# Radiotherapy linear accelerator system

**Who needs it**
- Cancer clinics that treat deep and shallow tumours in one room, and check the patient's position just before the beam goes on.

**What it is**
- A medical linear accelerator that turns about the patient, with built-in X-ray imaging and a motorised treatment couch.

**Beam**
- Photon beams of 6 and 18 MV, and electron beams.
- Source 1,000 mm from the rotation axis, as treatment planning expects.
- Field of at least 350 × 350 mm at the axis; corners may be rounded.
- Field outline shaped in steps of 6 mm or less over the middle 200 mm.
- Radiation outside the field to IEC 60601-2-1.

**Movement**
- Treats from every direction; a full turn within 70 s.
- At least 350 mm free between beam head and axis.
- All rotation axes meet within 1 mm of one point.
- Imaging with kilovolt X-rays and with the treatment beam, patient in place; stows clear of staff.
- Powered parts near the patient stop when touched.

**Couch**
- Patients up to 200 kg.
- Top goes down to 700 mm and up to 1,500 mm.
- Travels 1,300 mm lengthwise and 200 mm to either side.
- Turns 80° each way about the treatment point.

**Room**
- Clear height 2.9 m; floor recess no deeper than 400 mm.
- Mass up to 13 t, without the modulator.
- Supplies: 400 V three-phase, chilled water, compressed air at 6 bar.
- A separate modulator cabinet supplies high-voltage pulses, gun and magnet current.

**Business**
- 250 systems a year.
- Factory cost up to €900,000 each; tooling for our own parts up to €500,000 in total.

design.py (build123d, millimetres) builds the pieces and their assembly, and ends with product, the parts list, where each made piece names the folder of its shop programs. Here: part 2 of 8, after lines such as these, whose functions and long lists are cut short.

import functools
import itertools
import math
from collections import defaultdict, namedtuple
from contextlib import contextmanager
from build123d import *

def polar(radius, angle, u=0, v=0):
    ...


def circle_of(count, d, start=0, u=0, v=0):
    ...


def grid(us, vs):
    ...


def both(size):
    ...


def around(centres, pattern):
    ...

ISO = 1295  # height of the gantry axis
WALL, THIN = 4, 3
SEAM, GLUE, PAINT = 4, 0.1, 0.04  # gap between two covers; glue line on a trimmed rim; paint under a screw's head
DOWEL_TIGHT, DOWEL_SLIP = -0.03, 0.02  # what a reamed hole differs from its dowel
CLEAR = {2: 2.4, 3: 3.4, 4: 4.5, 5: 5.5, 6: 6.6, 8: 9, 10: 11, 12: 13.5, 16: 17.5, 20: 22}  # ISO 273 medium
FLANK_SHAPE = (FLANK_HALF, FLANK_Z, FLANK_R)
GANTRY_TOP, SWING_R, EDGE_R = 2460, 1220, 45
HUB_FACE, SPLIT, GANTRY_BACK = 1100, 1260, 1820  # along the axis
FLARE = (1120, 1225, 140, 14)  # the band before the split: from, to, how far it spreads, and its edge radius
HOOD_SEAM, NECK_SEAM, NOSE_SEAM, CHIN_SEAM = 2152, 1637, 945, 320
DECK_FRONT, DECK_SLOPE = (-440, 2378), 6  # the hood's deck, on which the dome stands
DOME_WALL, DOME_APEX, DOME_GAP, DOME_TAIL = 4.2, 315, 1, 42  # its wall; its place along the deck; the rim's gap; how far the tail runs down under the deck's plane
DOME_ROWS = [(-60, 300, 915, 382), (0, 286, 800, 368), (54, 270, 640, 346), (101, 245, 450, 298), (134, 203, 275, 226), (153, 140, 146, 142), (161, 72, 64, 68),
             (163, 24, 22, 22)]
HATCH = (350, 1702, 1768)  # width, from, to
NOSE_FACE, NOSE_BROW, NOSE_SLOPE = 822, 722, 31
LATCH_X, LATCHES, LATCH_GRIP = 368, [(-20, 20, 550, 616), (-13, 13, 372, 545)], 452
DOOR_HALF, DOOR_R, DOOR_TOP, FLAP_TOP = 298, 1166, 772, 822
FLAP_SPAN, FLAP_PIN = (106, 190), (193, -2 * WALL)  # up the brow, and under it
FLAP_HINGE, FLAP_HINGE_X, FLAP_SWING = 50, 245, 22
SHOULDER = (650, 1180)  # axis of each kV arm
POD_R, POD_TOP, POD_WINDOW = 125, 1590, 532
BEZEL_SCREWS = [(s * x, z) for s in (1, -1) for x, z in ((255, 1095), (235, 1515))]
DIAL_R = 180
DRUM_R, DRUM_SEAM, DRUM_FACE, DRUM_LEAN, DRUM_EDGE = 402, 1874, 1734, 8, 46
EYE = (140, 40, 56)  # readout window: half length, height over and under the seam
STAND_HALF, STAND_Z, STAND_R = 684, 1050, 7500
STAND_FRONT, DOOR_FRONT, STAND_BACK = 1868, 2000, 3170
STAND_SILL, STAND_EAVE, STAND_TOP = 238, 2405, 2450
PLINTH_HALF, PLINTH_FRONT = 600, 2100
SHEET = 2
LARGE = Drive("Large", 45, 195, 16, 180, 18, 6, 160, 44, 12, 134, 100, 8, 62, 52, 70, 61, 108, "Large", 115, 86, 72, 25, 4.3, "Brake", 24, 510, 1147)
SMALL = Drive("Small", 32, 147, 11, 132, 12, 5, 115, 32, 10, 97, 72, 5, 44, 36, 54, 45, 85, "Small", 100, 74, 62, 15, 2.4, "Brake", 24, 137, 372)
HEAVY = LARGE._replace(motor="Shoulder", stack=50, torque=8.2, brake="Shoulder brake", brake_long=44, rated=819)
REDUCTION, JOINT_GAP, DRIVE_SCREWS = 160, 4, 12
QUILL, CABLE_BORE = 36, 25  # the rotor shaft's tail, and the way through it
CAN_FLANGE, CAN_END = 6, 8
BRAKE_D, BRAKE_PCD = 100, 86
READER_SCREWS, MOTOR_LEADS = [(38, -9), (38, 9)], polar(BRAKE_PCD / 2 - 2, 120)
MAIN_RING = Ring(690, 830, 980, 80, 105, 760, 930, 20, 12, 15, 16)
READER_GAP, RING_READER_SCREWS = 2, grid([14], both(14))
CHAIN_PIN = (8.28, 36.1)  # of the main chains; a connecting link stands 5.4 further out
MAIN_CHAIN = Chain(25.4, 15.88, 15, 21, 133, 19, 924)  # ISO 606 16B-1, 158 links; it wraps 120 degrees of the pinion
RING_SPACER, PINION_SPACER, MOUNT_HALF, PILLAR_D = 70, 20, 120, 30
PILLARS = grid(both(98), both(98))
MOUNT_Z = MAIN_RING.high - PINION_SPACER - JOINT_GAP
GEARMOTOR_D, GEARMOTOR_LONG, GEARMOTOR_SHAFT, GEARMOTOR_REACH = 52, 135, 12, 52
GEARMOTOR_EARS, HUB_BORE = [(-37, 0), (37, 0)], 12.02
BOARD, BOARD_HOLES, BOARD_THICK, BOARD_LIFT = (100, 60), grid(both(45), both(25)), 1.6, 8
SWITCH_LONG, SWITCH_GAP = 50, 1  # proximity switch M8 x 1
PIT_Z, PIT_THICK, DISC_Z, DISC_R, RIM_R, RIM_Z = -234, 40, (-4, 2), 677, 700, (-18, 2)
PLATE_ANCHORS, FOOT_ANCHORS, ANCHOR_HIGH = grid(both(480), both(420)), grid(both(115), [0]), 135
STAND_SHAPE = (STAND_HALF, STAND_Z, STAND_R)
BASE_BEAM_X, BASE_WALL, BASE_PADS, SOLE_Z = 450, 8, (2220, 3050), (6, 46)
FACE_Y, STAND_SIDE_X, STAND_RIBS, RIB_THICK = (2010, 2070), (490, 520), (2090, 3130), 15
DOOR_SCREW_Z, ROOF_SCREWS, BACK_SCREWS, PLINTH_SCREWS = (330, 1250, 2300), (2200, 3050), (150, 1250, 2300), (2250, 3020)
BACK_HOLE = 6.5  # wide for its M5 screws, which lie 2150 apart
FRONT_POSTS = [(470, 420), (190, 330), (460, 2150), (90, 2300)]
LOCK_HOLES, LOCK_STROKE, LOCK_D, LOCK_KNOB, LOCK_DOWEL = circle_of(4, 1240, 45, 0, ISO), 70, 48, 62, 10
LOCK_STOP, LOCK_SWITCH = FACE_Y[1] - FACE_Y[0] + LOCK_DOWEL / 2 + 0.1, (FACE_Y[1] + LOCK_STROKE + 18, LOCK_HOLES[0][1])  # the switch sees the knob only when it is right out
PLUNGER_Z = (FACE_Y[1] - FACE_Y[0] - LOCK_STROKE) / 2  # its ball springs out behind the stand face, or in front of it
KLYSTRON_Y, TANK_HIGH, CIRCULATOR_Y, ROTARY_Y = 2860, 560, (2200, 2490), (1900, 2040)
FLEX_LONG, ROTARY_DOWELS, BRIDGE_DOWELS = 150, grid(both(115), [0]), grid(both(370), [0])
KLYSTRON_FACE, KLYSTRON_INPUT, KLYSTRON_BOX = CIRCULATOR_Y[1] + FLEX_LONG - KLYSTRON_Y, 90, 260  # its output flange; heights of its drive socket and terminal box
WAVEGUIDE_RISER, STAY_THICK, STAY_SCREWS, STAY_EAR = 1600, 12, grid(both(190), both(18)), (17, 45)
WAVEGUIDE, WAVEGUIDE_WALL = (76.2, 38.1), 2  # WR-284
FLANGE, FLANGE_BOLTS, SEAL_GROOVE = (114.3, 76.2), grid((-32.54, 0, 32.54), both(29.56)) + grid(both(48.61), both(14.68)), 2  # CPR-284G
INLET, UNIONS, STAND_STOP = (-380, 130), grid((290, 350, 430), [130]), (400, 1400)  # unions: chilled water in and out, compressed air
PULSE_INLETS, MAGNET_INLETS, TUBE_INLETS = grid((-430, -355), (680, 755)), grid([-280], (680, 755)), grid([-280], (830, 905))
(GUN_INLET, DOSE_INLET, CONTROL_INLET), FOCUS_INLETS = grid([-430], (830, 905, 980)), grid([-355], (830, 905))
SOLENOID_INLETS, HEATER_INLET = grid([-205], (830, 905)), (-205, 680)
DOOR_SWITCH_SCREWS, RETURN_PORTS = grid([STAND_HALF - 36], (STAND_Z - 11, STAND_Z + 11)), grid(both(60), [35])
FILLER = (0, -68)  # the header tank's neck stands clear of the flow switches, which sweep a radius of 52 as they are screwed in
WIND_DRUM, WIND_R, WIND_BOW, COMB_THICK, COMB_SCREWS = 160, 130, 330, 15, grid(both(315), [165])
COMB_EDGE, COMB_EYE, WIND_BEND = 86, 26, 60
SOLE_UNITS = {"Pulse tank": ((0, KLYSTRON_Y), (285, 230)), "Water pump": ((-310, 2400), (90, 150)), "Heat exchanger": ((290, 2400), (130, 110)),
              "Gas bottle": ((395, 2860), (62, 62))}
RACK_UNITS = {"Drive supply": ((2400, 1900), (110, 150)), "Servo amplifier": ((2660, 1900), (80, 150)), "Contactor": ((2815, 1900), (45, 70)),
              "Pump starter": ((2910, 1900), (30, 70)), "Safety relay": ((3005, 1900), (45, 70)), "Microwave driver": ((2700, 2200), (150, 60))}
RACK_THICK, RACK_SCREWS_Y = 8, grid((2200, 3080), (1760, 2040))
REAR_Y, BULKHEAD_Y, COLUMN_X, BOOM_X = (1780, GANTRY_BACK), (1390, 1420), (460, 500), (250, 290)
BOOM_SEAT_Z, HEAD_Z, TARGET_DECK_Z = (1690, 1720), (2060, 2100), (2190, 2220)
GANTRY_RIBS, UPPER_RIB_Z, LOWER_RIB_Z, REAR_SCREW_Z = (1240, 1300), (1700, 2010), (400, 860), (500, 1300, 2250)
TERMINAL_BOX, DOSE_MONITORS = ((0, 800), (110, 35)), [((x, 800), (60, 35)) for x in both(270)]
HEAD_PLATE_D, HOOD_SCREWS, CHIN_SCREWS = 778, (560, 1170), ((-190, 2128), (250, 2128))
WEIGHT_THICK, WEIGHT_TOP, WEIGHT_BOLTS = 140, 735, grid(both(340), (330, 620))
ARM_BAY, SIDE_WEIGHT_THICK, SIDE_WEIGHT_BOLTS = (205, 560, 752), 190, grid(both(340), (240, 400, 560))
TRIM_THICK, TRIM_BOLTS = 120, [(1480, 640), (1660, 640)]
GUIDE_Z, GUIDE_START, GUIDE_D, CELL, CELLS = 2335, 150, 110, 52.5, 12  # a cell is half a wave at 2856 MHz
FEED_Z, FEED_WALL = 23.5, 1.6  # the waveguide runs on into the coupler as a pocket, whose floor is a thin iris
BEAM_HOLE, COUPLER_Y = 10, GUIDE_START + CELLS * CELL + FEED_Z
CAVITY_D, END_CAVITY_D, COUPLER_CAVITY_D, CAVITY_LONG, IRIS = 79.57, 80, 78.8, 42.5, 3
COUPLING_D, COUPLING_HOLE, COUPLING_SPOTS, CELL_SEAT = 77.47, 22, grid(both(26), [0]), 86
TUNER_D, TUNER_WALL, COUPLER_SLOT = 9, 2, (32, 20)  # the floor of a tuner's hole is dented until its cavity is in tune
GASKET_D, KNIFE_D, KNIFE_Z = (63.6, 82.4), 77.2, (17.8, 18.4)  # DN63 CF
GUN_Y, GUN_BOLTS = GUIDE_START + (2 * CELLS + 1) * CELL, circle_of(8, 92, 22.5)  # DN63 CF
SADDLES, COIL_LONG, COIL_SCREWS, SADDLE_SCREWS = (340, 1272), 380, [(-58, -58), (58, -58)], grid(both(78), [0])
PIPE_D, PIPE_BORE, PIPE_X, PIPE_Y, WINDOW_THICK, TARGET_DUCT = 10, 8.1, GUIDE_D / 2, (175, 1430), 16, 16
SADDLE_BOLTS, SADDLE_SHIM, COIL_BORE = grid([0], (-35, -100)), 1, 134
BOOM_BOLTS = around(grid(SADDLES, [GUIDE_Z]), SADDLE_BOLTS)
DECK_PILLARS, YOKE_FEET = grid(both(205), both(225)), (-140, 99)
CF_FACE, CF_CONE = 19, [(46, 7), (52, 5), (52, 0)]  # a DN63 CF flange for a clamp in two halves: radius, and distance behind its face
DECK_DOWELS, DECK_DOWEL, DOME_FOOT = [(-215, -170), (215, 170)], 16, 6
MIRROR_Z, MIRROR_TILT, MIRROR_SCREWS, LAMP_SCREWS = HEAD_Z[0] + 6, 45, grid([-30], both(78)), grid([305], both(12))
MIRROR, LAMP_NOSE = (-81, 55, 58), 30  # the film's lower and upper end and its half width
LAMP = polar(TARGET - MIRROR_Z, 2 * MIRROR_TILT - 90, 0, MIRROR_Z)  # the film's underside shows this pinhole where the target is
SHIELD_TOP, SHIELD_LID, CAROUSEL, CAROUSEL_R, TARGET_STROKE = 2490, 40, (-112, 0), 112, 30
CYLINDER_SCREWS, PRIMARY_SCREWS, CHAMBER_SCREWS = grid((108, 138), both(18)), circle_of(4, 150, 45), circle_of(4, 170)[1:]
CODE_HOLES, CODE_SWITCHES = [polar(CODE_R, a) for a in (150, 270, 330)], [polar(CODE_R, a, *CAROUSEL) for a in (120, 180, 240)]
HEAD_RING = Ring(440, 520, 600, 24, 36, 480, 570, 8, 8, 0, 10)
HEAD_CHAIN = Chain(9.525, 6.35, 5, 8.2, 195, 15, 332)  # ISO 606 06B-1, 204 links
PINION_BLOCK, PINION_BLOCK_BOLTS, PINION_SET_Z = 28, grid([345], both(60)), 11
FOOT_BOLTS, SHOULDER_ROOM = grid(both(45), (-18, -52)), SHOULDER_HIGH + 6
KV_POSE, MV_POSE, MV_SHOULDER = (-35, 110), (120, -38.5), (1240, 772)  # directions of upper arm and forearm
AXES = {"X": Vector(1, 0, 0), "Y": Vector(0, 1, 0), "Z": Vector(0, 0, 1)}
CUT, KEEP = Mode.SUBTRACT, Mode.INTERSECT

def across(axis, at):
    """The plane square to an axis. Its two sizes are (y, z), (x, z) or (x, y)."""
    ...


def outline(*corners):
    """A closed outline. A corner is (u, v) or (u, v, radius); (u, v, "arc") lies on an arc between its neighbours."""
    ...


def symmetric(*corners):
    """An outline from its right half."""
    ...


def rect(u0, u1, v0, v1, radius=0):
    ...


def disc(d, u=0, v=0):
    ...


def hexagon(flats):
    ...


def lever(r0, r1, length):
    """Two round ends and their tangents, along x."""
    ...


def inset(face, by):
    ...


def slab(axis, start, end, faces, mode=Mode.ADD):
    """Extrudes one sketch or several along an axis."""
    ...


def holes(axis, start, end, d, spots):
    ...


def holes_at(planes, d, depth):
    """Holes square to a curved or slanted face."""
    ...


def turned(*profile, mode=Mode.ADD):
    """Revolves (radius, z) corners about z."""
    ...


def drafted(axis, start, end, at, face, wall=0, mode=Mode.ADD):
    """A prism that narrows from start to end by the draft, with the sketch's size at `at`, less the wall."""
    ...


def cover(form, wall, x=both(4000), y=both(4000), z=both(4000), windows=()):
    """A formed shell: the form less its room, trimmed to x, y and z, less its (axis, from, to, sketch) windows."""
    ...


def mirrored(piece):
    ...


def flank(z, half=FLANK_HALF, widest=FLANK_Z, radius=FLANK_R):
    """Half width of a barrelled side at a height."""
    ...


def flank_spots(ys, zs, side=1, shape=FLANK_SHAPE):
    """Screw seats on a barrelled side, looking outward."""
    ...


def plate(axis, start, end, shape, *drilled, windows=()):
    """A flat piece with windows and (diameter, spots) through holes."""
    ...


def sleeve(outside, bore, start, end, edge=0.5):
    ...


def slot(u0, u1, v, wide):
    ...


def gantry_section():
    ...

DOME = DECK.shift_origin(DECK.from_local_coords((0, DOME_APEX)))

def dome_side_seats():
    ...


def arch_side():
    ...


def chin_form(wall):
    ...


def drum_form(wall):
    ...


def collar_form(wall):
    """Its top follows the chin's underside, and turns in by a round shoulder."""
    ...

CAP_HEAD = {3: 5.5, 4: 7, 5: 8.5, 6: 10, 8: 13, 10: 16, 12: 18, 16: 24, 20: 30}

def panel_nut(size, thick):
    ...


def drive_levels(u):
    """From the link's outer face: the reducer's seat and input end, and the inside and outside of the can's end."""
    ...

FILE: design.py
def rotor_shaft(u):
    _, end, _, back = drive_levels(u)
    tail, step = back - u.brake_long - 12, end - u.stack - 5
    with BuildPart() as shaft:
        turned((CABLE_BORE / 2, end + 3), (u.bore / 2 - 0.52, end + 3), (u.bore / 2 - 0.02, end + 2.5), (u.bore / 2 - 0.02, end),
               (u.rotor_bore / 2 + 3, end), (u.rotor_bore / 2 + 3, end - 4), (u.rotor_bore / 2 - 0.02, end - 4),
               (u.rotor_bore / 2 - 0.02, step + 0.5), (u.rotor_bore / 2 - 0.52, step), (QUILL / 2 - 0.02, step),
               (QUILL / 2 - 0.02, tail + 0.5), (QUILL / 2 - 0.52, tail), (CABLE_BORE / 2, tail))
        holes("Z", end, step, CLEAR[4], circle_of(3, u.end_pcd))
    return shaft.part


def motor_can(u):
    seat, end, inside, back = drive_levels(u)
    with BuildPart() as can:
        turned((u.body / 2 + 0.55, seat), (u.flange / 2, seat), (u.flange / 2, seat - CAN_FLANGE), (u.body / 2 + 3.5, seat - CAN_FLANGE),
               (u.body / 2 + 3.5, end - 2), (u.stator / 2 + 4, end - 2), (u.stator / 2 + 4, back + 1), (u.stator / 2 + 3, back), (QUILL / 2 + 2, back),
               (QUILL / 2 + 2, inside), (u.stator / 2 - 3, inside), (u.stator / 2 - 3, inside + 5), (u.stator / 2 + 0.03, inside + 5),
               (u.stator / 2 + 0.03, end + 2), (u.stator / 2 + 1.03, end + 3), (u.body / 2 + 0.05, end + 3), (u.body / 2 + 0.05, seat - 0.5))
        holes("Z", seat, seat - CAN_FLANGE, CLEAR[u.screw], circle_of(u.count, u.pcd, 30))
        holes("Z", back, inside, 5, circle_of(3, BRAKE_PCD, 60))
        holes("Z", back, inside, 9, [MOTOR_LEADS])  # motor leads
    return can.part


def stator(u):
    end = drive_levels(u)[1]
    return sleeve(u.stator, u.rotor + 1, end - u.stack - 8, end, 1)


def rotor(u):
    end = drive_levels(u)[1]
    return sleeve(u.rotor, u.rotor_bore, end - u.stack - 4, end - 4)


def make_large_rotor_shaft():
    return rotor_shaft(LARGE)


def make_small_rotor_shaft():
    return rotor_shaft(SMALL)


def make_shoulder_rotor_shaft():
    return rotor_shaft(HEAVY)


def make_shoulder_motor_can():
    return motor_can(HEAVY)


def make_large_motor_can():
    return motor_can(LARGE)


def make_small_motor_can():
    return motor_can(SMALL)


def brake_body(long):
    with BuildPart() as brake:
        turned((34, 0), (BRAKE_D / 2, 0), (BRAKE_D / 2, -long), (QUILL / 2 + 1, -long), (QUILL / 2 + 1, -10.4), (34, -10.4))
        holes("Z", 0, -long, CLEAR[5], circle_of(3, BRAKE_PCD, 60))
        holes("Z", 0, -long, 9, [MOTOR_LEADS])
        holes("Z", -long, 8 - long, 3, READER_SCREWS)
    return brake.part


def make_brake_disc():
    return sleeve(66, QUILL, -10.2, -0.2, 0)


def make_encoder_ring():
    return sleeve(64, QUILL, -10, -2, 0)


def make_encoder_reader():
    return plate("Z", -10, 0, rect(32.5, 46, -14, 14), (CLEAR[3], READER_SCREWS))


def ring_dowels(r, pcd):
    """Two, each half way between two bolts."""
    return circle_of(2, pcd, r.start + 2.5 * 360 / r.count)


def reader_seat(r):
    return Rot(0, 0, r.start + 180 - 180 / r.count) * Pos(r.race / 2 + READER_GAP, 0, r.low)


def spots_in(place, spots):
    """Where spots of a placed sketch lie in plan."""
    return [tuple((place * Pos(*spot)).position)[:2] for spot in spots]


def dowel(d, length):
    with BuildPart() as pin:
        slab("Z", 0, length, disc(d))
        chamfer(pin.edges().filter_by(GeomType.CIRCLE), 1)
    return pin.part


def make_ring_reader():
    return plate("Z", 0, 7, rect(0, 22, -20, 20, 2), (CLEAR[3], RING_READER_SCREWS))


def outer_ring(r):
    race, mid = r.race / 2 + 0.1, 0.55 * r.low
    with BuildPart() as ring:
        turned((race, 0), (r.outside / 2, 0), (r.outside / 2, r.low), (race, r.low), (race, mid + r.low / 5), (race + r.low / 5, mid), (race, mid - r.low / 5))
        holes("Z", 0, r.low, CLEAR[r.screw], circle_of(r.count, r.outer_pcd, r.start))
        holes("Z", 0, r.low, r.dowel, ring_dowels(r, r.outer_pcd))
        holes("Z", r.low, r.low - 8, 3, spots_in(reader_seat(r), RING_READER_SCREWS))
    return ring.part


def inner_ring(r):
    race, mid = r.race / 2, 0.55 * r.low
    with BuildPart() as ring:
        turned((r.bore / 2, r.low / 8), (race, r.low / 8), (race, mid - r.low / 5), (race + r.low / 5, mid), (race, mid + r.low / 5), (race, r.high), (r.bore / 2, r.high))
        add(sleeve(r.race + 2.4, r.bore, r.low + 1, r.low + 9, 0))
        holes("Z", r.high, r.high - 2 * r.screw, r.screw, circle_of(r.count, r.inner_pcd, r.start))
        holes("Z", r.high, r.high - 1.5 * r.dowel, r.dowel, ring_dowels(r, r.inner_pcd))
    return ring.part


def pitch_radius(c, teeth):
    return c.pitch / 2 / math.sin(math.pi / teeth)


def sprocket(c, teeth):
    """Tooth outline with a roller seat on +x."""
    radius, seat, corners = pitch_radius(c, teeth), 0.51 * c.roller, []
    for angle in (360 * k / teeth for k in range(teeth)):
        centre, tip = polar(radius, angle), angle + 180 / teeth
        corners += [polar(seat, angle + 240, *centre), (*polar(seat, angle + 180, *centre), "arc"), polar(seat, angle + 120, *centre),
                    polar(radius + 0.3 * c.roller, tip - 22 / teeth), polar(radius + 0.3 * c.roller, tip + 22 / teeth)]
    return outline(*corners)


def roller_chain(c):
    """Rollers between two bands of side plates, round a wheel at the origin and a pinion on +x."""
    big, small = pitch_radius(c, c.wheel), pitch_radius(c, c.pinion)
    leave = math.degrees(math.acos((big - small) / c.centres))
    on_wheel = [polar(big, a) for a in (360 * k / c.wheel for k in range(c.wheel)) if leave - 1080 / c.wheel < a <= 180]
    on_pinion = [polar(small, a, c.centres) for a in (360 * k / c.pinion for k in range(c.pinion)) if a < leave + 270 / c.pinion]
    start, run = Vector(on_pinion[-1]), Vector(on_wheel[0]) - Vector(on_pinion[-1])
    links = round(run.length / c.pitch)
    half = on_pinion + [tuple(start + run * (k / links))[:2] for k in range(1, links)] + on_wheel
    rollers = half + [(u, -v) for u, v in half if v > 1]
    inner, outer = c.tooth * 0.06, c.tooth * 0.4
    with BuildPart() as chain:
        band = lever(big + c.plate / 2, small + c.plate / 2, c.centres) - lever(big - c.plate / 2, small - c.plate / 2, c.centres)
        slab("Z", -outer, -inner, band)
        slab("Z", c.tooth + inner, c.tooth + outer, band)
        slab("Z", -inner, c.tooth + inner, [disc(c.roller, *spot) for spot in rollers])
        slab("Z", *(c.tooth / 2 + z for z in both(CHAIN_PIN[1] / 2)), [disc(CHAIN_PIN[0], *spot) for spot in rollers])
    return chain.part


def make_main_sprocket():
    r = MAIN_RING
    return plate("Z", 0, MAIN_CHAIN.tooth, sprocket(MAIN_CHAIN, MAIN_CHAIN.wheel), (r.bore, [(0, 0)]), (CLEAR[r.screw], circle_of(r.count, r.inner_pcd, r.start)),
                 (r.dowel, ring_dowels(r, r.inner_pcd)))


def make_ring_spacer():
    r = MAIN_RING
    return plate("Z", 0, RING_SPACER, disc(r.race), (r.bore, [(0, 0)]), (CLEAR[r.screw], circle_of(r.count, r.inner_pcd, r.start)),
                 (r.dowel, ring_dowels(r, r.inner_pcd)))


def make_main_pinion():
    return plate("Z", 0, MAIN_CHAIN.tooth, sprocket(MAIN_CHAIN, MAIN_CHAIN.pinion), (40, [(0, 0)]), (CLEAR[8], circle_of(DRIVE_SCREWS, LARGE.out_pcd)))


def make_pinion_spacer():
    return plate("Z", 0, PINION_SPACER, disc(126), (40, [(0, 0)]), (CLEAR[8], circle_of(DRIVE_SCREWS, LARGE.out_pcd)))


def make_drive_mount():
    """It slides on its pillars to tension the chain."""
    return plate("Z", -LARGE.floor, 0, rect(*both(MOUNT_HALF), *both(MOUNT_HALF), 20), (LARGE.body + 0.6, [(0, 0)]),
                 (LARGE.screw, circle_of(LARGE.count, LARGE.pcd, 30)), windows=[slot(u - 4, u + 4, v, 13) for u, v in PILLARS])


def make_drive_pillar():
    return sleeve(PILLAR_D, 14, 0, MOUNT_Z - LARGE.floor, 0)


def rail_section(g, play=0):
    w, n, h = g.wide / 2 + play, 0.37 * g.wide + play, g.high
    return symmetric((w, -play), (w, 0.45 * h), (n, 0.58 * h), (n, 0.68 * h), (w, 0.8 * h), (w, h + play))


def rail_holes(g, length):
    count = (length - 16) // g.pitch + 1
    return [(g.pitch * (k - (count - 1) / 2), 0) for k in range(count)]


def block_holes(g):
    return grid(both(g.holes[0] / 2), both(g.holes[1] / 2))


def profile_rail(g, length):
    with BuildPart() as rail:
        slab("X", *both(length / 2), rail_section(g))
        holes("Z", 0, g.high, CLEAR[g.screw], rail_holes(g, length))
        holes("Z", g.high - g.sink, g.high, CAP_HEAD[g.screw] + 1, rail_holes(g, length))
    return rail.part


def rail_block(g):
    with BuildPart() as block:
        slab("X", *both(g.long / 2), rect(*both(g.block / 2), g.high / 4, g.top))
        slab("X", *both(g.long / 2), rail_section(g, 0.05), CUT)
        holes("Z", g.top, g.top - g.deep - 1, g.screw, block_holes(g))
    return block.part


def make_gearmotor():
    r = GEARMOTOR_D / 2
    with BuildPart() as motor:
        turned((0, 0), (r, 0), (r, -48), (r - 2, -48), (r - 2, -108), (r - 5, -108), (r - 5, -GEARMOTOR_LONG), (0, -GEARMOTOR_LONG))
        slab("Z", -10, 0, slot(-36, 36, 0, 18))
        holes("Z", -10, 0, 5, GEARMOTOR_EARS)
        holes("Z", -30.1, 0, GEARMOTOR_SHAFT + 0.1, [(0, 0)])
    return motor.part


def make_gearmotor_shaft():
    with BuildPart() as shaft:
        slab("Z", -30, GEARMOTOR_REACH, disc(GEARMOTOR_SHAFT))
        slab("Z", 10, GEARMOTOR_REACH, rect(GEARMOTOR_SHAFT / 2 - 1, 10, -10, 10), CUT)
    return shaft.part


def make_driver_board():
    return plate("Z", 0, BOARD_THICK, rect(*both(BOARD[0] / 2), *both(BOARD[1] / 2)), (3.2, BOARD_HOLES))


def make_board_spacer():
    return sleeve(6, 3.2, 0, BOARD_LIFT, 0)


# ======== Base frame and stand
def make_base_beam():
    shape = rect(-75, 75, -100, 100, 2 * BASE_WALL)
    return plate("Y", 720, 3150, shape, windows=[inset(shape, BASE_WALL)])


def make_anchor_rod():
    """What stands above the concrete."""
    return plate("Z", 0, ANCHOR_HIGH, disc(20))


def make_anchor_nut():
    return plate("Z", 0, 18, hexagon(30), (20, [(0, 0)]))


def make_beam_foot():
    return plate("Z", PIT_Z - PIT_THICK, PIT_Z, rect(-150, 150, -60, 60, 10), (CLEAR[20], FOOT_ANCHORS))


def make_base_pad():
    return plate("Z", SOLE_Z[0] - 40, SOLE_Z[0], rect(-590, 590, -100, 100, 10), (20, grid(both(558), both(55))))


def sole_bolts():
    return around(grid([0], BASE_PADS), grid(both(558), both(55)))


def feet(middle, half):
    return around([middle], grid(both(half[0]), both(half[1])))


def make_stand_sole():
    edge = PLINTH_HALF - SHEET
    with BuildPart() as sole:
        add(plate("Z", *SOLE_Z, rect(-edge, edge, PLINTH_FRONT + 10, STAND_BACK - 10, 10), (CLEAR[20], sole_bolts()), (120, [(0, 2420)]),
                  (10, [spot for unit in SOLE_UNITS.values() for spot in feet(*unit)])))
        for side in both(1):
            holes("X", side * edge, side * (edge - 16), 5, grid(PLINTH_SCREWS, [sum(SOLE_Z) / 2]))
    return sole.part


def comb_spots():
    return [(x, ISO + side * z) for side in both(1) for x, z in COMB_SCREWS]


def make_stand_face():
    r, pinion = MAIN_RING, [(0, ISO - MAIN_CHAIN.centres)]
    return plate("Y", *FACE_Y, rect(-540, 540, 250, 2390, 20), (660, [(0, ISO)]), (190, pinion), (12, around(pinion, PILLARS)), (LOCK_D, LOCK_HOLES[:1]),
                 (10, around([(0, ISO)], grid(both(370), both(50)))), (10 + DOWEL_TIGHT, around([(0, ISO)], BRIDGE_DOWELS)),
                 (8, comb_spots()), (r.dowel, circle_of(2, r.outer_pcd, 0, 0, ISO)),
                 (r.screw, circle_of(r.count, r.outer_pcd, r.start, 0, ISO)), windows=[rect(-380, 380, 1900, 2240, 60)])


def make_stand_side():
    back, top = STAND_BACK - SHEET, STAND_TOP - SHEET
    shape = outline((FACE_Y[1], 260), (2130, 260), (2130, SOLE_Z[1]), (back, SOLE_Z[1]), (back, top), (FACE_Y[1], top))
    with BuildPart() as side:
        add(plate("X", -15, 15, shape, (8, [*RACK_SCREWS_Y, LOCK_SWITCH]), windows=[outline((2520, 260, 60), (3030, 260, 60), (3030, 2300, 60), (2220, 2300, 60))]))
        holes("Z", top, top - 16, 5, grid([0], ROOF_SCREWS))
        holes("Y", back, back - 16, 5, grid([0], BACK_SCREWS))
    return side.part


def cover_rib(root, z0, z1, outside, wall, screws):
    """A former whose curved edge carries a side cover."""
    mid, shape = (z0 + z1) / 2, (outside[0] - wall, outside[1], outside[2] - wall)
    with BuildPart() as rib:
        slab("Y", *both(RIB_THICK / 2), outline((root, z0), (flank(z0, *shape), z0), (flank(mid, *shape), mid, "arc"), (flank(z1, *shape), z1), (root, z1)))
        holes_at(flank_spots([0], screws, 1, outside), 5, 16 + wall)
    return rib.part


def make_stand_rib():
    with BuildPart() as rib:
        add(cover_rib(STAND_SIDE_X[1], 280, 2350, STAND_SHAPE, SHEET, DOOR_SCREW_Z))
        holes("Y", *both(RIB_THICK / 2), 4, DOOR_SWITCH_SCREWS)
    return rib.part


def make_door_switch():
    return plate("Y", -7, 7, rect(STAND_HALF - 44, STAND_HALF - SHEET - 3, STAND_Z - 18, STAND_Z + 18, 2), (CLEAR[4], DOOR_SWITCH_SCREWS))


def make_proximity_switch():
    """It senses at z = 0."""
    with BuildPart() as switch:
        turned((0, -SWITCH_LONG), (3, -SWITCH_LONG), (4, 1 - SWITCH_LONG), (4, -0.5), (3.5, 0), (0, 0))
    return switch.part


def cover_post(length, size=5, lean=0, d=20):
    """A welded post, tapped at its free end on z = 0; its root is cut at a slant."""
    with BuildPart() as post:
        slab("Z", 0, -length - 10, disc(d))
        split(bisect_by=Plane((0, 0, -length), z_dir=(-math.sin(math.radians(lean)), 0, math.cos(math.radians(lean)))))
        holes("Z", 0, -3 * size - 1, size, [(0, 0)])
    return post.part


def make_stand_post():
    return cover_post(FACE_Y[0] - STAND_FRONT - THIN, d=30)


def make_right_stand_door():
    inner = (STAND_HALF - SHEET, STAND_Z, STAND_R - SHEET)
    arc = lambda shape: [(flank(STAND_SILL, *shape), STAND_SILL), (shape[0], STAND_Z, "arc"), (flank(STAND_EAVE - 3, *shape), STAND_EAVE - 3)]
    with BuildPart() as door:
        slab("Y", DOOR_FRONT + SEAM, STAND_BACK - SHEET, outline(*arc(STAND_SHAPE), *arc(inner)[::-1]))
        holes_at(flank_spots(STAND_RIBS, DOOR_SCREW_Z, 1, STAND_SHAPE), CLEAR[5], 10)
    return door.part


def make_left_stand_door():
    return mirrored(make_right_stand_door())


def channel(half, leg, radius):
    """Section of a folded sheet: its back on v = 0, its legs toward +v."""
    return symmetric((half, 0, radius + SHEET), (half, leg), (half - SHEET, leg), (half - SHEET, SHEET, radius))


ROOF, PLINTH = (558, STAND_TOP - STAND_EAVE, 20), (PLINTH_HALF, STAND_BACK - SHEET - PLINTH_FRONT, 3)


def make_stand_roof():
    with BuildPart() as roof:
        slab("Y", DOOR_FRONT + SEAM, STAND_BACK - SHEET, channel(*ROOF))
        holes("Z", 0, SHEET, CLEAR[5], grid(both(sum(STAND_SIDE_X) / 2), ROOF_SCREWS))
    return roof.part


def make_stand_plinth():
    with BuildPart() as plinth:
        slab("Y", 2, STAND_SILL + 10, channel(*PLINTH))
        holes("X", -700, 700, CLEAR[5], [(sum(SOLE_Z) / 2, y - PLINTH_FRONT) for y in PLINTH_SCREWS])
    return plinth.part


def stand_side(sill_radius):
    return (flank(STAND_SILL, *STAND_SHAPE), STAND_SILL, sill_radius), (STAND_HALF, STAND_Z, "arc"), (flank(STAND_TOP, *STAND_SHAPE), STAND_TOP, 40)

def make_stand_back():
    return plate("Y", STAND_BACK - SHEET, STAND_BACK, symmetric((PLINTH_HALF, 2), (PLINTH_HALF, STAND_SILL), *stand_side(2)),
                 (40.5, [INLET, *PULSE_INLETS, *MAGNET_INLETS, *TUBE_INLETS, *FOCUS_INLETS, *SOLENOID_INLETS, HEATER_INLET, GUN_INLET, CONTROL_INLET, DOSE_INLET]),
                 (BACK_HOLE, grid(both(sum(STAND_SIDE_X) / 2), BACK_SCREWS)), (16.2, [STAND_STOP]), (20.5, UNIONS),
                 windows=[slot(x - 140, x + 140, z, 8) for x, z in grid(both(180), (*range(400, 521, 30), *range(2080, 2201, 30)))])


@functools.cache
def stand_front_form(wall):
    with BuildPart() as form:
        drafted("Y", DOOR_FRONT + 30, STAND_FRONT + wall, DOOR_FRONT, symmetric(*stand_side(40)), wall)
        fillet(form.edges().group_by(Axis.Y)[0], 30 - wall)
    return form.part


def stand_front_windows():
    return [("Y", 1850, 1890, disc(MAIN_RING.race + 20, 0, ISO))]


def stand_front():
    with BuildPart() as front:
        add(cover(stand_front_form, THIN, x=(1, 900), y=(1800, DOOR_FRONT), windows=stand_front_windows()))
        holes("Y", 1850, 1890, CLEAR[5], FRONT_POSTS)
    return front.part


def lock_windows():
    return [("Y", 1850, 1890, disc(LOCK_D + 8, *LOCK_HOLES[0]))]


def make_right_stand_front():
    with BuildPart() as front:
        add(stand_front())
        slab(*lock_windows()[0], CUT)
    return front.part


def make_left_stand_front():
    return mirrored(stand_front())


def make_lock_pin():
    """z = 0 is the stand face's back; the pin points along +z."""
    r, knob = LOCK_D / 2 - 0.1, -LOCK_STROKE
    with BuildPart() as pin:
        turned((0, knob - 20), (LOCK_KNOB / 2, knob - 20), (LOCK_KNOB / 2, knob), (r, knob), (r, 210), (r - 4, 216), (0, 216))
        holes("X", r, -5, LOCK_DOWEL + DOWEL_TIGHT, [(0, LOCK_STOP)])
        holes("X", r, -r, 8, [(0, PLUNGER_Z)])
    return pin.part


def make_plunger_body():
    with BuildPart() as body:
        turned((0, -16), (4, -16), (4, -0.6), (3.4, 0), (2.3, 0), (2.3, -10), (0, -10))
        slab("Z", -16, -14.5, rect(-5, 5, -0.6, 0.6), CUT)
    return body.part


def make_plunger_ball():
    with BuildPart() as ball:
        with Locations((0, 0, -0.75)):
            Sphere(2.25)
    return ball.part


def foot_plate(half, thick, size):
    return plate("Z", 0, thick, rect(*both(half[0] + 1.5 * size), *both(half[1] + 1.5 * size), size), (CLEAR[size], feet((0, 0), half)))


def make_pulse_tank():
    with BuildPart() as tank:
        add(foot_plate(SOLE_UNITS["Pulse tank"][1], 10, 10))
        slab("Z", 10, TANK_HIGH, rect(-262, 262, -245, 245, 20))
        holes("Z", TANK_HIGH, TANK_HIGH - 45, 12, circle_of(4, 450, 45))
        holes("Z", TANK_HIGH, TANK_HIGH - 10, CLEAR[12], circle_of(4, 450, 45))
        holes("Z", TANK_HIGH, TANK_HIGH - 210, 150, [(0, 0)])
    return tank.part


def waveguide_flange(axis, start, end, hole):
    return plate(axis, start, end, rect(*both(FLANGE[0] / 2), *both(FLANGE[1] / 2), 8), (hole, FLANGE_BOLTS))


def waveguide_section(by=0):
    return rect(*both(WAVEGUIDE[0] / 2 - by), *both(WAVEGUIDE[1] / 2 - by))


def seal_ring(play=0):
    return rect(*both(41.3 + play), *both(22.3 + play), 4 + play) - rect(*both(39.1 - play), *both(20.1 - play), 1.8 - play)


def make_waveguide_seal():
    return plate("Z", -SEAL_GROOVE, 0.5, seal_ring())


def seal_groove(axis, face, inward):
    slab(axis, face, face + inward * SEAL_GROOVE, seal_ring(0.6), CUT)


def make_klystron():
    port, reach = ISO - SOLE_Z[1] - TANK_HIGH, KLYSTRON_FACE
    with BuildPart() as tube:
        turned((0, -200), (70, -200), (70, 0), (240, 0), (240, 20), (200, 20), (200, 600, 15), (60, 600), (60, 760), (95, 760), (95, 960, 30), (0, 960))
        slab("Y", 0, reach, Pos(0, port) * waveguide_section())
        add(Pos(0, 0, port) * waveguide_flange("Y", reach, reach + 12, 6))
        slab("X", -190, -220, disc(16, 0, KLYSTRON_INPUT))
        slab("Y", 180, 230, Pos(0, KLYSTRON_BOX) * rect(-40, 40, -40, 40, 5))
        holes("Z", 0, 20, CLEAR[12], circle_of(4, 450, 45))
    return tube.part


def make_circulator():
    start, end = CIRCULATOR_Y
    with BuildPart() as unit:
        slab("Y", start, end, waveguide_section())
        slab("Y", start + 65, end - 65, rect(-36, 36, -85, 85, 8))
        slab("Z", 85, 330, disc(64, 0, (start + end) / 2))
        add([waveguide_flange("Y", y, y + 8, CLEAR[6]) for y in (start, end - 8)])
        slab("Y", start, end, waveguide_section(WAVEGUIDE_WALL), CUT)
        seal_groove("Y", start, 1)
    return unit.part


def make_flexible_waveguide():
    """Plain holes in the flange at z = 0, tapped ones in the other."""
    with BuildPart() as flex:
        slab("Z", 0, FLEX_LONG, waveguide_section())
        for z in range(24, FLEX_LONG - 24, 8):
            slab("Z", z, z + 4, waveguide_section(-3))
        add([waveguide_flange("Z", 0, 8, CLEAR[6]), waveguide_flange("Z", FLEX_LONG - 12, FLEX_LONG, 6)])
        slab("Z", 0, FLEX_LONG, waveguide_section(WAVEGUIDE_WALL), CUT)
        seal_groove("Z", 0, 1)
        seal_groove("Z", FLEX_LONG, -1)
    return flex.part


def make_rotary_joint_stator():
    with BuildPart() as half:
        slab("Y", ROTARY_Y[1], 2120, disc(130))
        add(plate("Y", FACE_Y[1] + 12, FACE_Y[1] + 22, slot(-105, 105, 0, 50), (CLEAR[8], grid(both(90), [0])), (10 + DOWEL_SLIP, ROTARY_DOWELS)))
        slab("Y", 2120, CIRCULATOR_Y[0], waveguide_section())
        add(waveguide_flange("Y", CIRCULATOR_Y[0] - 12, CIRCULATOR_Y[0], 6))
        holes("Y", ROTARY_Y[1], 2100, 100.1, [(0, 0)])
        slab("Y", 2100, CIRCULATOR_Y[0], waveguide_section(WAVEGUIDE_WALL), CUT)
    return half.part


def make_rotary_joint_rotor():
    with BuildPart() as half:
        slab("Y", 1980, 2099.9, disc(100))
        slab("Y", ROTARY_Y[0], 1980, waveguide_section())
        add(waveguide_flange("Y", ROTARY_Y[0], ROTARY_Y[0] + 12, 6))
        slab("Y", ROTARY_Y[0], 2100, waveguide_section(WAVEGUIDE_WALL), CUT)
        seal_groove("Y", ROTARY_Y[0], 1)
    return half.part


def make_rotary_joint_bridge():
    """Two dowels centre the rotary joint on it. Its own two stand in holes of the stand's face that are reamed together with the main ring's."""
    return plate("Y", FACE_Y[1], FACE_Y[1] + 12, rect(-400, 400, -85, 85, 10), (140, [(0, 0)]), (8, grid(both(90), [0])),
                 (CLEAR[10], grid(both(370), both(50))), (10 + DOWEL_SLIP, BRIDGE_DOWELS), (10 + DOWEL_TIGHT, ROTARY_DOWELS))


def make_wind_drum():
    return sleeve(WIND_DRUM, WIND_DRUM - 6, 0, FACE_Y[1] - REAR_Y[0] - 20, 0)


def eye_radius(angle):
    return max(WIND_R, (COMB_EDGE + COMB_EYE / 2 + 7) / abs(math.sin(math.radians(angle))))


def make_cable_comb():
    """Plugs pass beside it, through the bearing; each line is then laid into its slot from the edge, and tied."""
    eyes = [polar(eye_radius(a), a) for a in range(45, 136, 15)]
    return plate("Z", 0, COMB_THICK, rect(-330, 330, COMB_EDGE, 188, 10), (CLEAR[8], COMB_SCREWS),
                 windows=[disc(COMB_EYE, u, v) + rect(u - 9.5, u + 9.5, v, 200) for u, v in eyes])


def make_water_pump():
    with BuildPart() as pump:
        add(foot_plate(SOLE_UNITS["Water pump"][1], 10, 10))
        slab("Z", 10, 40, rect(-50, 50, -60, 120))
        slab("Y", -70, 170, disc(150, 0, 105))
        slab("Y", -130, -70, disc(180, 0, 105))
        slab("Z", 180, 240, disc(40, 0, -100))
    return pump.part


def make_heat_exchanger():
    with BuildPart() as unit:
        add(foot_plate(SOLE_UNITS["Heat exchanger"][1], 10, 10))
        slab("Z", 10, 420, rect(-110, 110, -70, 70, 25))
        turned((0, 420), (130, 420, 30), (130, 900, 30), (0, 900))
        slab("Z", 900, 925, disc(60, *FILLER))
        holes("Z", 900, 884, 20, RETURN_PORTS)
    return unit.part


def make_flow_switch():
    with BuildPart() as switch:
        turned((7, -14), (10, -14), (10, 0), (18, 0), (18, 50), (10, 50), (10, 70), (7, 70))
        slab("Y", 12, 50, rect(-14, 14, 10, 42, 3))
    return switch.part


def make_gas_bottle():
    with BuildPart() as bottle:
        add(foot_plate(SOLE_UNITS["Gas bottle"][1], 10, 10))
        turned((0, 10), (70, 10), (70, 620, 50), (15, 620), (15, 670), (32, 670), (32, 700), (0, 700))
    return bottle.part


def cased_unit(half, high):
    with BuildPart() as unit:
        add(foot_plate(half, 2, 4))
        slab("Z", 2, high, rect(*both(half[0] - 7), *both(half[1] + 6), 3))
        slab("Z", high - 2, high, [slot(*both(half[0] / 3), v, 4) for v in range(-24, 25, 8)], CUT)
    return unit.part


def make_rack_panel():
    return plate("X", 0, RACK_THICK, rect(2175, 3105, 1720, 2280, 8), (CLEAR[8], RACK_SCREWS_Y), (4, [spot for unit in RACK_UNITS.values() for spot in feet(*unit)]))


def make_inlet_connector():
    with BuildPart() as socket:
        turned((0, -40), (20, -40), (20, 0), (28, 0), (28, 5), (23, 5), (23, 24), (19, 24), (19, 8), (0, 8))
    return socket.part


def make_cable_gland():
    with BuildPart() as gland:
        turned((8, -14), (20, -14), (20, 0), (22, 0), (22, 32, 8), (8, 32))
        add(plate("Z", 0, 8, hexagon(46), (16, [(0, 0)])))
    return gland.part


def make_inlet_nut():
    return panel_nut(40, 6)


def make_hose_union():
    with BuildPart() as union:
        turned((5, -36), (6.5, -36), (6.5, -14), (10, -14), (10, 22), (5, 22))
        add(plate("Z", 0, 8, hexagon(27), (10, [(0, 0)])))
    return union.part


def make_earth_stud():
    with BuildPart() as stud:
        turned((0, 0), (19, 0), (19, 1.2), (6, 1.2), (6, 4), (3, 4), (3, 16), (0, 16))
        slab("Z", 4, 9, hexagon(10))
    return stud.part


# ======== Gantry frame
def make_rear_plate():
    r = MAIN_RING
    with BuildPart() as rear:
        add(plate("Y", *REAR_Y, inset(gantry_section(), WALL), (660, [(0, ISO)]), (CLEAR[r.screw], circle_of(r.count, r.inner_pcd, r.start, 0, ISO) + WEIGHT_BOLTS),
                  (LOCK_D + 1, LOCK_HOLES), (4, [spot for unit in (TERMINAL_BOX, *DOSE_MONITORS) for spot in feet(*unit)]), (8, comb_spots()),
                  (r.dowel, circle_of(2, r.inner_pcd, 0, 0, ISO)), (CAP_HEAD[10] + 3, SIDE_WEIGHT_BOLTS)))
        for side in both(1):
            holes_at(flank_spots([sum(REAR_Y) / 2], REAR_SCREW_Z, side), 5, 16 + WALL)
    return rear.part


def shoulder_bolts(flip):
    return [(SHOULDER[1] + y, ISO + flip * (z - JOINT_GAP / 2)) for y, z in FOOT_BOLTS]


def make_column_side():
    front, tab = FLARE[1] + 2, HUB_FACE + THIN
    shape = outline((front, 330), (REAR_Y[0], 330), (REAR_Y[0], 2380), (front, 2380), (front, 1520, 20), (tab, 1520), (tab, 1075), (SPLIT + 4, 1075, 20),
                    (SPLIT + 4, 930), (front, 930))
    return plate("X", -20, 20, shape, (CLEAR[12], shoulder_bolts(1) + shoulder_bolts(-1)), (20, TRIM_BOLTS), (22, BOOM_BOLTS[2:]),
                 windows=[rect(1440, 1660, 1000, 1560, 60), rect(1400, 1660, 1840, 2240, 60)])


def belly(half, top):
    radius = SWING_R - 25
    return symmetric((0, ISO - radius, "arc"), (half, ISO - math.sqrt(radius ** 2 - half ** 2)), (half, top))


def mv_shoulder_bolts():
    return [(z - JOINT_GAP / 2, MV_SHOULDER[1] + y) for y, z in FOOT_BOLTS]


def make_bulkhead():
    half, low, high = ARM_BAY
    bay = outline((-half, 0), (half, 0), (half, high, 20), (-JOINT_GAP / 2, high, 4), (-JOINT_GAP / 2, low, 20), (-half, low, 20))
    return plate("Y", *BULKHEAD_Y, belly(COLUMN_X[0], 885), (CLEAR[10], SIDE_WEIGHT_BOLTS), (CLEAR[12], mv_shoulder_bolts()), windows=[bay])


def make_counterweight():
    with BuildPart() as weight:
        slab("Y", 0, WEIGHT_THICK, belly(COLUMN_X[0] - 25, WEIGHT_TOP))
        holes("Y", 0, 60, 20, WEIGHT_BOLTS)
        holes("Y", 0, WEIGHT_THICK, CLEAR[10], SIDE_WEIGHT_BOLTS)
    return weight.part


def make_side_weight():
    """Tapped from both faces, so that it serves on either side."""
    half = ARM_BAY[0]
    with BuildPart() as weight:
        slab("Y", *both(SIDE_WEIGHT_THICK / 2), belly(COLUMN_X[0] - 5, WEIGHT_TOP) & outline((half, 0), (600, 0), (600, 810), (half + 100, 810), (half, 620)))
        for side in both(1):
            holes("Y", side * SIDE_WEIGHT_THICK / 2, side * (SIDE_WEIGHT_THICK / 2 - 40), 10, SIDE_WEIGHT_BOLTS[3:])
    return weight.part


def make_trim_weight():
    return plate("X", *both(TRIM_THICK / 2), rect(1315, 1775, 340, 930, 20), (CLEAR[20], TRIM_BOLTS))


def make_boom_seat():
    return plate("Z", *BOOM_SEAT_Z, rect(*both(COLUMN_X[0]), 1140, REAR_Y[0]), (10, around([(0, WAVEGUIDE_RISER)], STAY_SCREWS)),
                 windows=[rect(-170, 170, 1300, REAR_Y[0] + 60, 40)])


def make_boom_plate():
    top = GANTRY_TOP - WALL
    shape = outline((-260, HEAD_Z[1]), (420, HEAD_Z[1]), (420, 2070), (880, 1985, 500), (1150, BOOM_SEAT_Z[1]), (REAR_Y[0], BOOM_SEAT_Z[1]), (REAR_Y[0], top - 10),
                    (SPLIT, top - 10), (SPLIT - 30, top), (480, top), (-150, 2370), (-260, 2280))
    with BuildPart() as boom:
        add(plate("X", -20, 20, shape, (CLEAR[10], BOOM_BOLTS), windows=[rect(620, 1000, 2130, 2330, 60), rect(1200, 1620, 1900, 2160, 80)]))
        slab("X", -20, 20, rect(-105, 105, HEAD_Z[0], 2165, 15), CUT)  # the carousel's rim turns through it
        holes("Z", top, top - 16, 5, grid([0], HOOD_SCREWS))
    return boom.part


HEAD_FRAME = Plane((0, 0, HEAD_Z[0]), x_dir=(0, -1, 0), z_dir=(0, 0, -1))
HEAD_DUCT, READER_DUCT = (0, 165), (-126, 305)


def head_ring_spots(pcd):
    return [tuple(HEAD_FRAME.from_local_coords(s))[:2] for s in circle_of(HEAD_RING.count, pcd, HEAD_RING.start)]


def make_head_plate():
    r, frame = HEAD_RING, HEAD_FRAME.location
    light = Rot(0, 0, -90) * symmetric((64, -64, 10), (64, 60, 10), (22, LAMP[0] + LAMP_NOSE + 6, 10))
    with BuildPart() as head:
        add(plate("Z", *HEAD_Z, disc(HEAD_PLATE_D), (60, [HEAD_DUCT]), (14, [READER_DUCT]),
                  (8, head_ring_spots(r.outer_pcd) + spots_in(frame, PINION_BLOCK_BOLTS) + CODE_SWITCHES), (16, DECK_PILLARS), (5, CHAMBER_SCREWS + MIRROR_SCREWS + LAMP_SCREWS),
                  (r.dowel, spots_in(frame, ring_dowels(r, r.outer_pcd))), (DECK_DOWEL + DOWEL_TIGHT, DECK_DOWELS),
                  windows=[light, Pos(0, -HEAD_CHAIN.centres) * rect(-48, 48, -28, 28, 10)]))
    return head.part


def make_upper_rib():
    return cover_rib(COLUMN_X[1], 1660, 2050, FLANK_SHAPE, WALL, UPPER_RIB_Z)


def make_lower_rib():
    return cover_rib(COLUMN_X[1], 360, 900, FLANK_SHAPE, WALL, LOWER_RIB_Z)


SCREEN, SCREEN_SCREWS = (220, 170), grid(both(125), (ISO - 70, ISO + 70))


def screen_outline(play):
    return Pos(0, ISO) * rect(*both(SCREEN[0] / 2 + play), *both(SCREEN[1] / 2 + play), 2)


def make_hub_plate():
    return plate("Y", HUB_FACE + THIN, HUB_FACE + THIN + 15, rect(*both(COLUMN_X[0]), 1075, 1535), (5, BEZEL_SCREWS), (4, SCREEN_SCREWS), windows=[screen_outline(1)])


def make_display():
    back = HUB_FACE + THIN + 15
    with BuildPart() as display:
        slab("Y", HUB_FACE, back + 30, screen_outline(0))
        add(plate("Y", back, back + 2, screen_outline(24), (CLEAR[4], SCREEN_SCREWS)))
    return display.part


def make_dial_ring():
    return sleeve(2 * DIAL_R, 2 * DIAL_R - 50, 0, 5, 0)


def make_dial_face():
    return plate("Y", HUB_FACE - 3, HUB_FACE, disc(2 * DIAL_R - 51, 0, ISO), windows=[screen_outline(-8)])


@functools.cache
def chin_seat(index):
    """Where a screw sits on the chin's right side, and the length and lean of its post."""
    spot, normal = max(chin_form(0).find_intersection_points(Axis((0, *CHIN_SCREWS[index]), (1, 0, 0))), key=lambda hit: hit[0].X)
    return spot, normal, (spot.X - BOOM_X[1]) / normal.X - WALL, math.degrees(math.acos(normal.X))


def chin_seats(index):
    spot, normal, _, _ = chin_seat(index)
    ways = [Vector(side * normal.X, normal.Y, normal.Z) for side in (1, -1)]
    return [Plane((side * spot.X, spot.Y, spot.Z), x_dir=way * normal.X - Vector(side, 0, 0), z_dir=way) for side, way in zip((1, -1), ways)]


def make_front_chin_post():
    return cover_post(chin_seat(0)[2], 5, chin_seat(0)[3])


def make_rear_chin_post():
    return cover_post(chin_seat(1)[2], 5, chin_seat(1)[3])


DOME_SEAT = Plane(DOME.from_local_coords((0, 0, DOME_ROWS[-1][0] - DOME_WALL)), x_dir=-DOME.y_dir, z_dir=DOME.z_dir)
DOME_POST = (DOME_SEAT.origin.Z - SHIELD_TOP - SHIELD_LID - DOME_FOOT) / DOME.z_dir.Z
DOME_FOOT_SCREWS = [(0, -50), *grid(both(110), [85])]


def make_dome_post():
    return cover_post(DOME_POST, 8, DECK_SLOPE)


def dome_side_posts():
    """Their tops, under the dome's skin; x points down the slope."""
    tops = [Plane(DOME.location * seat.offset(-DOME_WALL - GLUE).location) for seat in dome_side_seats()]
    return [Plane(top.origin, x_dir=top.z_dir * top.z_dir.Z - AXES["Z"], z_dir=top.z_dir) for top in tops]


def dome_side_lean():
    return dome_side_posts()[0].z_dir.get_angle(AXES["Z"])


def make_dome_side_post():
    top = dome_side_posts()[0]
    return cover_post((top.origin.Z - SHIELD_TOP - SHIELD_LID - DOME_FOOT) / top.z_dir.Z, 8, dome_side_lean())


def make_dome_foot():
    return plate("Z", 0, DOME_FOOT, symmetric((18, -162, 10), (170, 75, 10), (170, 165, 10), (125, 165, 10), (90, 112, 10)), (CLEAR[6], DOME_FOOT_SCREWS))


def make_hatch():
    with BuildPart() as hatch:
        slab("X", *both(HATCH[0] / 2), inset(arch_side(), -WALL) - arch_side())
        slab("Y", 900, 1150, rect(*both(HATCH[0] / 2), *HATCH[1:], 14), KEEP)
    return hatch.part


def make_brow_flap():
    return plate("Z", -WALL, 0, rect(*both(DOOR_HALF - 7), *FLAP_SPAN, 12))


def hinge_leaf(side):
    """Seen along the pin: the knuckle and its leaf."""
    return disc(7) + rect(*sorted((0, side * 28)), 2.5, 4)


def make_hinge_base():
    with BuildPart() as base:
        slab("X", *both(FLAP_HINGE / 2), hinge_leaf(1))
        slab("X", *both(FLAP_HINGE / 4 + 0.2), rect(-5, 5, -5, 5), CUT)
        slab("X", *both(FLAP_HINGE / 2), disc(3))
    return base.part


def make_hinge_wing():
    with BuildPart() as wing:
        slab("X", *both(FLAP_HINGE / 4), hinge_leaf(-1))
        slab("X", *both(FLAP_HINGE / 2), rect(-28, -5, 2.5, 4))
        holes("X", *both(FLAP_HINGE / 2), 3.1, [(0, 0)])
    return wing.part


def make_cover_latch():
    with BuildPart() as latch:
        slab("Y", NOSE_FACE + WALL, NOSE_FACE + WALL + 3, rect(-28, 28, LATCHES[1][2] - 10, LATCHES[0][3] + 10, 6))
        slab("Y", NOSE_FACE - 1, NOSE_FACE + WALL, inset(rect(*LATCHES[0], 7), 0.5))
    return latch.part


def make_latch_lever():
    left, right, _, top = LATCHES[1]
    with BuildPart() as handle:
        slab("Y", NOSE_FACE - 2, NOSE_FACE + WALL, inset(rect(left, right, LATCH_GRIP, top, 7), 1))
        fillet(handle.edges().group_by(Axis.Y)[0], 2)
    return handle.part


def make_pod_back():
    z0, edge = NOSE_SEAM + SEAM / 2, SHOULDER[0] + POD_R + 4
    inner = lambda z: flank(z) + 4
    return plate("Y", *both(THIN / 2), outline((inner(z0), z0), (edge, z0, 8), (edge, ISO - SHOULDER_ROOM), (inner(ISO - SHOULDER_ROOM), ISO - SHOULDER_ROOM)))


def make_pod_top_back():
    z0, edge = ISO + SHOULDER_ROOM, SHOULDER[0] + POD_R + 4
    return plate("Y", *both(THIN / 2), outline((flank(z0) + 4, z0), (edge, z0), (edge, POD_TOP, 22), (flank(POD_TOP) + 4, POD_TOP)))


def eye_plate(form, z0, z1):
    return cover(lambda wall: form(WALL + wall), 3.5, x=(300, 500), y=both(EYE[0] + 10), z=(z0, z1))


def make_scale_window():
    """It carries the collimator's scale, with a tick every two degrees."""
    face = DRUM_R - WALL
    with BuildPart() as window:
        add(eye_plate(collar_form, DRUM_SEAM + 3, DRUM_SEAM + EYE[1] + 12))
        for angle in range(-20, 21, 2):
            slab("Z", DRUM_SEAM, DRUM_SEAM + (10 if angle % 10 else 16), Rot(0, 0, angle) * rect(face - 1.2, face + 2, -0.75, 0.75), CUT)
    return window.part


def make_readout_window():
    return eye_plate(drum_form, DRUM_SEAM - EYE[2] - 10, DRUM_SEAM - 3)


# ======== Beam line
def cell_profile(bore):
    """A cup with its wall as a spigot, and a seat for the web and the next cup."""
    r, seat = GUIDE_D / 2, CELL_SEAT / 2
    return [(BEAM_HOLE / 2, -IRIS), (seat - 0.53, -IRIS), (seat - 0.03, 0.5 - IRIS), (seat - 0.03, 0), (r, 0), (r, CELL), (seat + 0.5, CELL), (seat, CELL - 0.5),
            (seat, CAVITY_LONG), (bore / 2, CAVITY_LONG), (bore / 2, 0), (BEAM_HOLE / 2, 0)]


def tuners_and_grooves(bore, sides=both(1)):
    for side in sides:
        holes("Y", side * GUIDE_D / 2, side * (bore / 2 + TUNER_WALL), TUNER_D, [(0, CAVITY_LONG / 2)])
    holes("Z", 0, CELL, PIPE_D, grid(both(PIPE_X), [0]))


def make_guide_cell():
    with BuildPart() as cell:
        turned(*cell_profile(CAVITY_D))
        holes("Z", -IRIS, 0, COUPLING_HOLE, COUPLING_SPOTS)
        tuners_and_grooves(CAVITY_D)
    return cell.part


def make_end_cell():
    with BuildPart() as cell:
        turned(*cell_profile(END_CAVITY_D))
        tuners_and_grooves(END_CAVITY_D)
    return cell.part


def make_guide_web():
    """The second wall of an accelerating cavity, with the coupling cavity behind it. Its holes lie square to the cell's."""
    r, wall, top = CELL_SEAT / 2 - 0.03, CAVITY_LONG + IRIS, CELL - IRIS
    with BuildPart() as web:
        turned((BEAM_HOLE / 2, CAVITY_LONG), (r - 0.5, CAVITY_LONG), (r, CAVITY_LONG + 0.5), (r, top), (COUPLING_D / 2, top), (COUPLING_D / 2, wall), (BEAM_HOLE / 2, wall))
        holes("Z", CAVITY_LONG, wall, COUPLING_HOLE, [spot[::-1] for spot in COUPLING_SPOTS])
    return web.part


def coupler_slot():
    return Pos(0, FEED_Z) * rect(*both(COUPLER_SLOT[0] / 2), *both(COUPLER_SLOT[1] / 2), 6)


def coupler_pocket():
    return Pos(0, FEED_Z) * rect(*both(WAVEGUIDE[0] / 2 - WAVEGUIDE_WALL), *both(WAVEGUIDE[1] / 2 - WAVEGUIDE_WALL), 4.5)


def make_coupler():
    """The middle cell, which is square outside and takes the power in through a slot. Its coupling factor is about 1.5, and is trimmed on the bench."""
    r = GUIDE_D / 2
    with BuildPart() as block:
        turned(*cell_profile(COUPLER_CAVITY_D))
        slab("Z", 0, CELL, rect(-r, r, -r, r) - disc(GUIDE_D - 10))
        holes("Z", -IRIS, 0, COUPLING_HOLE, COUPLING_SPOTS)
        slab("Y", -r, -COUPLER_CAVITY_D / 2 - FEED_WALL, coupler_pocket(), CUT)
        slab("Y", -r, -30, coupler_slot(), CUT)
        tuners_and_grooves(COUPLER_CAVITY_D, [1])
    return block.part


def gun_flange(*sealing_face):
    """Its nose halves the first cavity, in which the electrons are still slow."""
    seat, nose, tip, recess = CELL_SEAT / 2 - 0.03, CAVITY_D / 2 - 0.03, CAVITY_LONG / 2 - CELL, GASKET_D[1] / 2 + 0.075
    shoulder = CAVITY_LONG - CELL
    with BuildPart() as flange:
        turned((BEAM_HOLE / 2, tip), (nose - 0.5, tip), (nose, tip + 0.5), (nose, shoulder), (seat, shoulder), (seat, 0), (GUIDE_D / 2, 0), (GUIDE_D / 2, CF_FACE), (recess, CF_FACE),
               (recess, sealing_face[0][1]), *sealing_face, (KNIFE_D / 2, KNIFE_Z[0]), (30, KNIFE_Z[0]), (30, tip + 6), (BEAM_HOLE / 2, tip + 6))
        holes("Z", CF_FACE, 1.5, 8, GUN_BOLTS)
    return flange.part


KNIFE = [(KNIFE_D / 2 + (KNIFE_Z[1] - KNIFE_Z[0]) / math.tan(math.radians(20)), KNIFE_Z[0]), (KNIFE_D / 2, KNIFE_Z[1])]


def make_gun_flange():
    return gun_flange(*KNIFE)


def nose_flange(*sealing_face):
    """It is brazed over the end cell's spigot."""
    bore, seat, recess = BEAM_HOLE / 2, CELL_SEAT / 2, GASKET_D[1] / 2 + 0.075
    with BuildPart() as flange:
        turned((bore, IRIS), (seat, IRIS), (seat, 0.5), (seat + 0.5, 0), (CF_CONE[0][0], 0), *((r, CF_FACE - z) for r, z in CF_CONE), (recess, CF_FACE),
               (recess, sealing_face[0][1]), *sealing_face, (KNIFE_D / 2, KNIFE_Z[0]), (bore, KNIFE_Z[0]))
    return flange.part


def make_nose_flange():
    return nose_flange(*KNIFE)


def make_gun_gasket():
    """As fitted, with the knife edge 0.4 deep in it."""
    (bore, rim), knife = (d / 2 for d in GASKET_D), KNIFE_D / 2
    with BuildPart() as gasket:
        turned((bore, 0), (knife, 0), (knife, 0.4), (knife + 1.1, 0), (rim, 0), (rim, 2), (bore, 2))
    return gasket.part


def make_electron_gun():
    with BuildPart() as gun:
        turned((0, -34), (12, -38), (12, 14), (30, 14), (30, 0), (57, 0), (57, 18), (36, 18), (36, 60), (38, 60), (38, 66), (36, 66), (36, 120), (20, 120), (20, 150), (0, 150))
        holes("Z", 0, 18, CLEAR[8], GUN_BOLTS)
    return gun.part

def make_focus_coil():
    with BuildPart() as coil:
        add(sleeve(200, COIL_BORE, 0, COIL_LONG, 0))
        turned((94, 15), (100, 15), (100, COIL_LONG - 15), (94, COIL_LONG - 15), mode=CUT)
        holes("Z", 0, 34, 8, COIL_SCREWS)
        holes("Z", 0, 6, CLEAR[8], COIL_SCREWS)
    return coil.part


def make_cooling_pipe():
    return sleeve(PIPE_D, PIPE_BORE, 0, PIPE_Y[1] - PIPE_Y[0], 0)


def make_hose_elbow():
    with BuildPart() as elbow:
        turned((0, -8), (4, -8), (4, 0), (4.8, 0), (4.8, 14), (0, 14))
        slab("X", 0, 24, disc(8, 0, 8))
        holes("Z", -8, 11.5, 6, [(0, 0)])
        holes("X", 0, 24, 5.5, [(0, 8)])
    return elbow.part


def make_microwave_window():
    with BuildPart() as window:
        add(waveguide_flange("Z", -12, 0, 6))
        slab("Z", -WINDOW_THICK, -12, waveguide_section(-4))
        for face, deep in ((0, -4.5), (-WINDOW_THICK, 4.5)):
            slab("Z", face, face + deep, waveguide_section(WAVEGUIDE_WALL), CUT)
    return window.part


def pipe_way():
    return rect(*both(PIPE_X + 10), -7, 7, 3)


def make_saddle():
    half = BOOM_X[0] - SADDLE_SHIM
    with BuildPart() as saddle:
        add(plate("Y", -10, 10, rect(*both(half), -130, 0), (GUIDE_D, [(0, 0)]), (CLEAR[8], COIL_SCREWS), windows=[pipe_way()]))
        holes("Z", 0, -26, 8, SADDLE_SCREWS)
        for side in both(1):
            holes("X", side * half, side * (half - 28), 10, SADDLE_BOLTS)
    return saddle.part


def make_saddle_shim():
    """Its thickness is picked to suit the weldment, and sets the guide over the target."""
    return plate("X", *both(SADDLE_SHIM / 2), rect(-15, 15, -125, 10, 2), windows=[Rot(0, 0, 90) * slot(-140, SADDLE_BOLTS[0][1], 0, CLEAR[10])])


def make_saddle_cap():
    with BuildPart() as cap:
        add(plate("Y", -10, 10, symmetric((90, 1), (90, 35), (66, 35), (35, 75, 20)), (GUIDE_D, [(0, 0)]), windows=[pipe_way()]))
        holes("Z", 0, 35, CLEAR[8], SADDLE_SCREWS)
    return cap.part


WAVEGUIDE_BEND = 100
WAVEGUIDE_RUN = [(ROTARY_Y[0], ISO), (WAVEGUIDE_RISER, ISO), (WAVEGUIDE_RISER, 1965), (COUPLER_Y, 1965), (COUPLER_Y, GUIDE_Z - GUIDE_D / 2 - WINDOW_THICK - FLEX_LONG)]


def make_waveguide():
    with BuildPart() as guide:
        with BuildLine(Plane.YZ) as run:
            FilletPolyline(WAVEGUIDE_RUN, radius=WAVEGUIDE_BEND)
        with BuildSketch(across("Y", ROTARY_Y[0])):
            add(Pos(0, ISO) * (waveguide_section() - waveguide_section(WAVEGUIDE_WALL)))
        sweep(path=run.wire())
    return guide.part


def make_waveguide_flange():
    with BuildPart() as flange:
        add(waveguide_flange("Z", 0, 6, CLEAR[6]))
        slab("Z", 0, 6, waveguide_section(-0.05), CUT)
    return flange.part
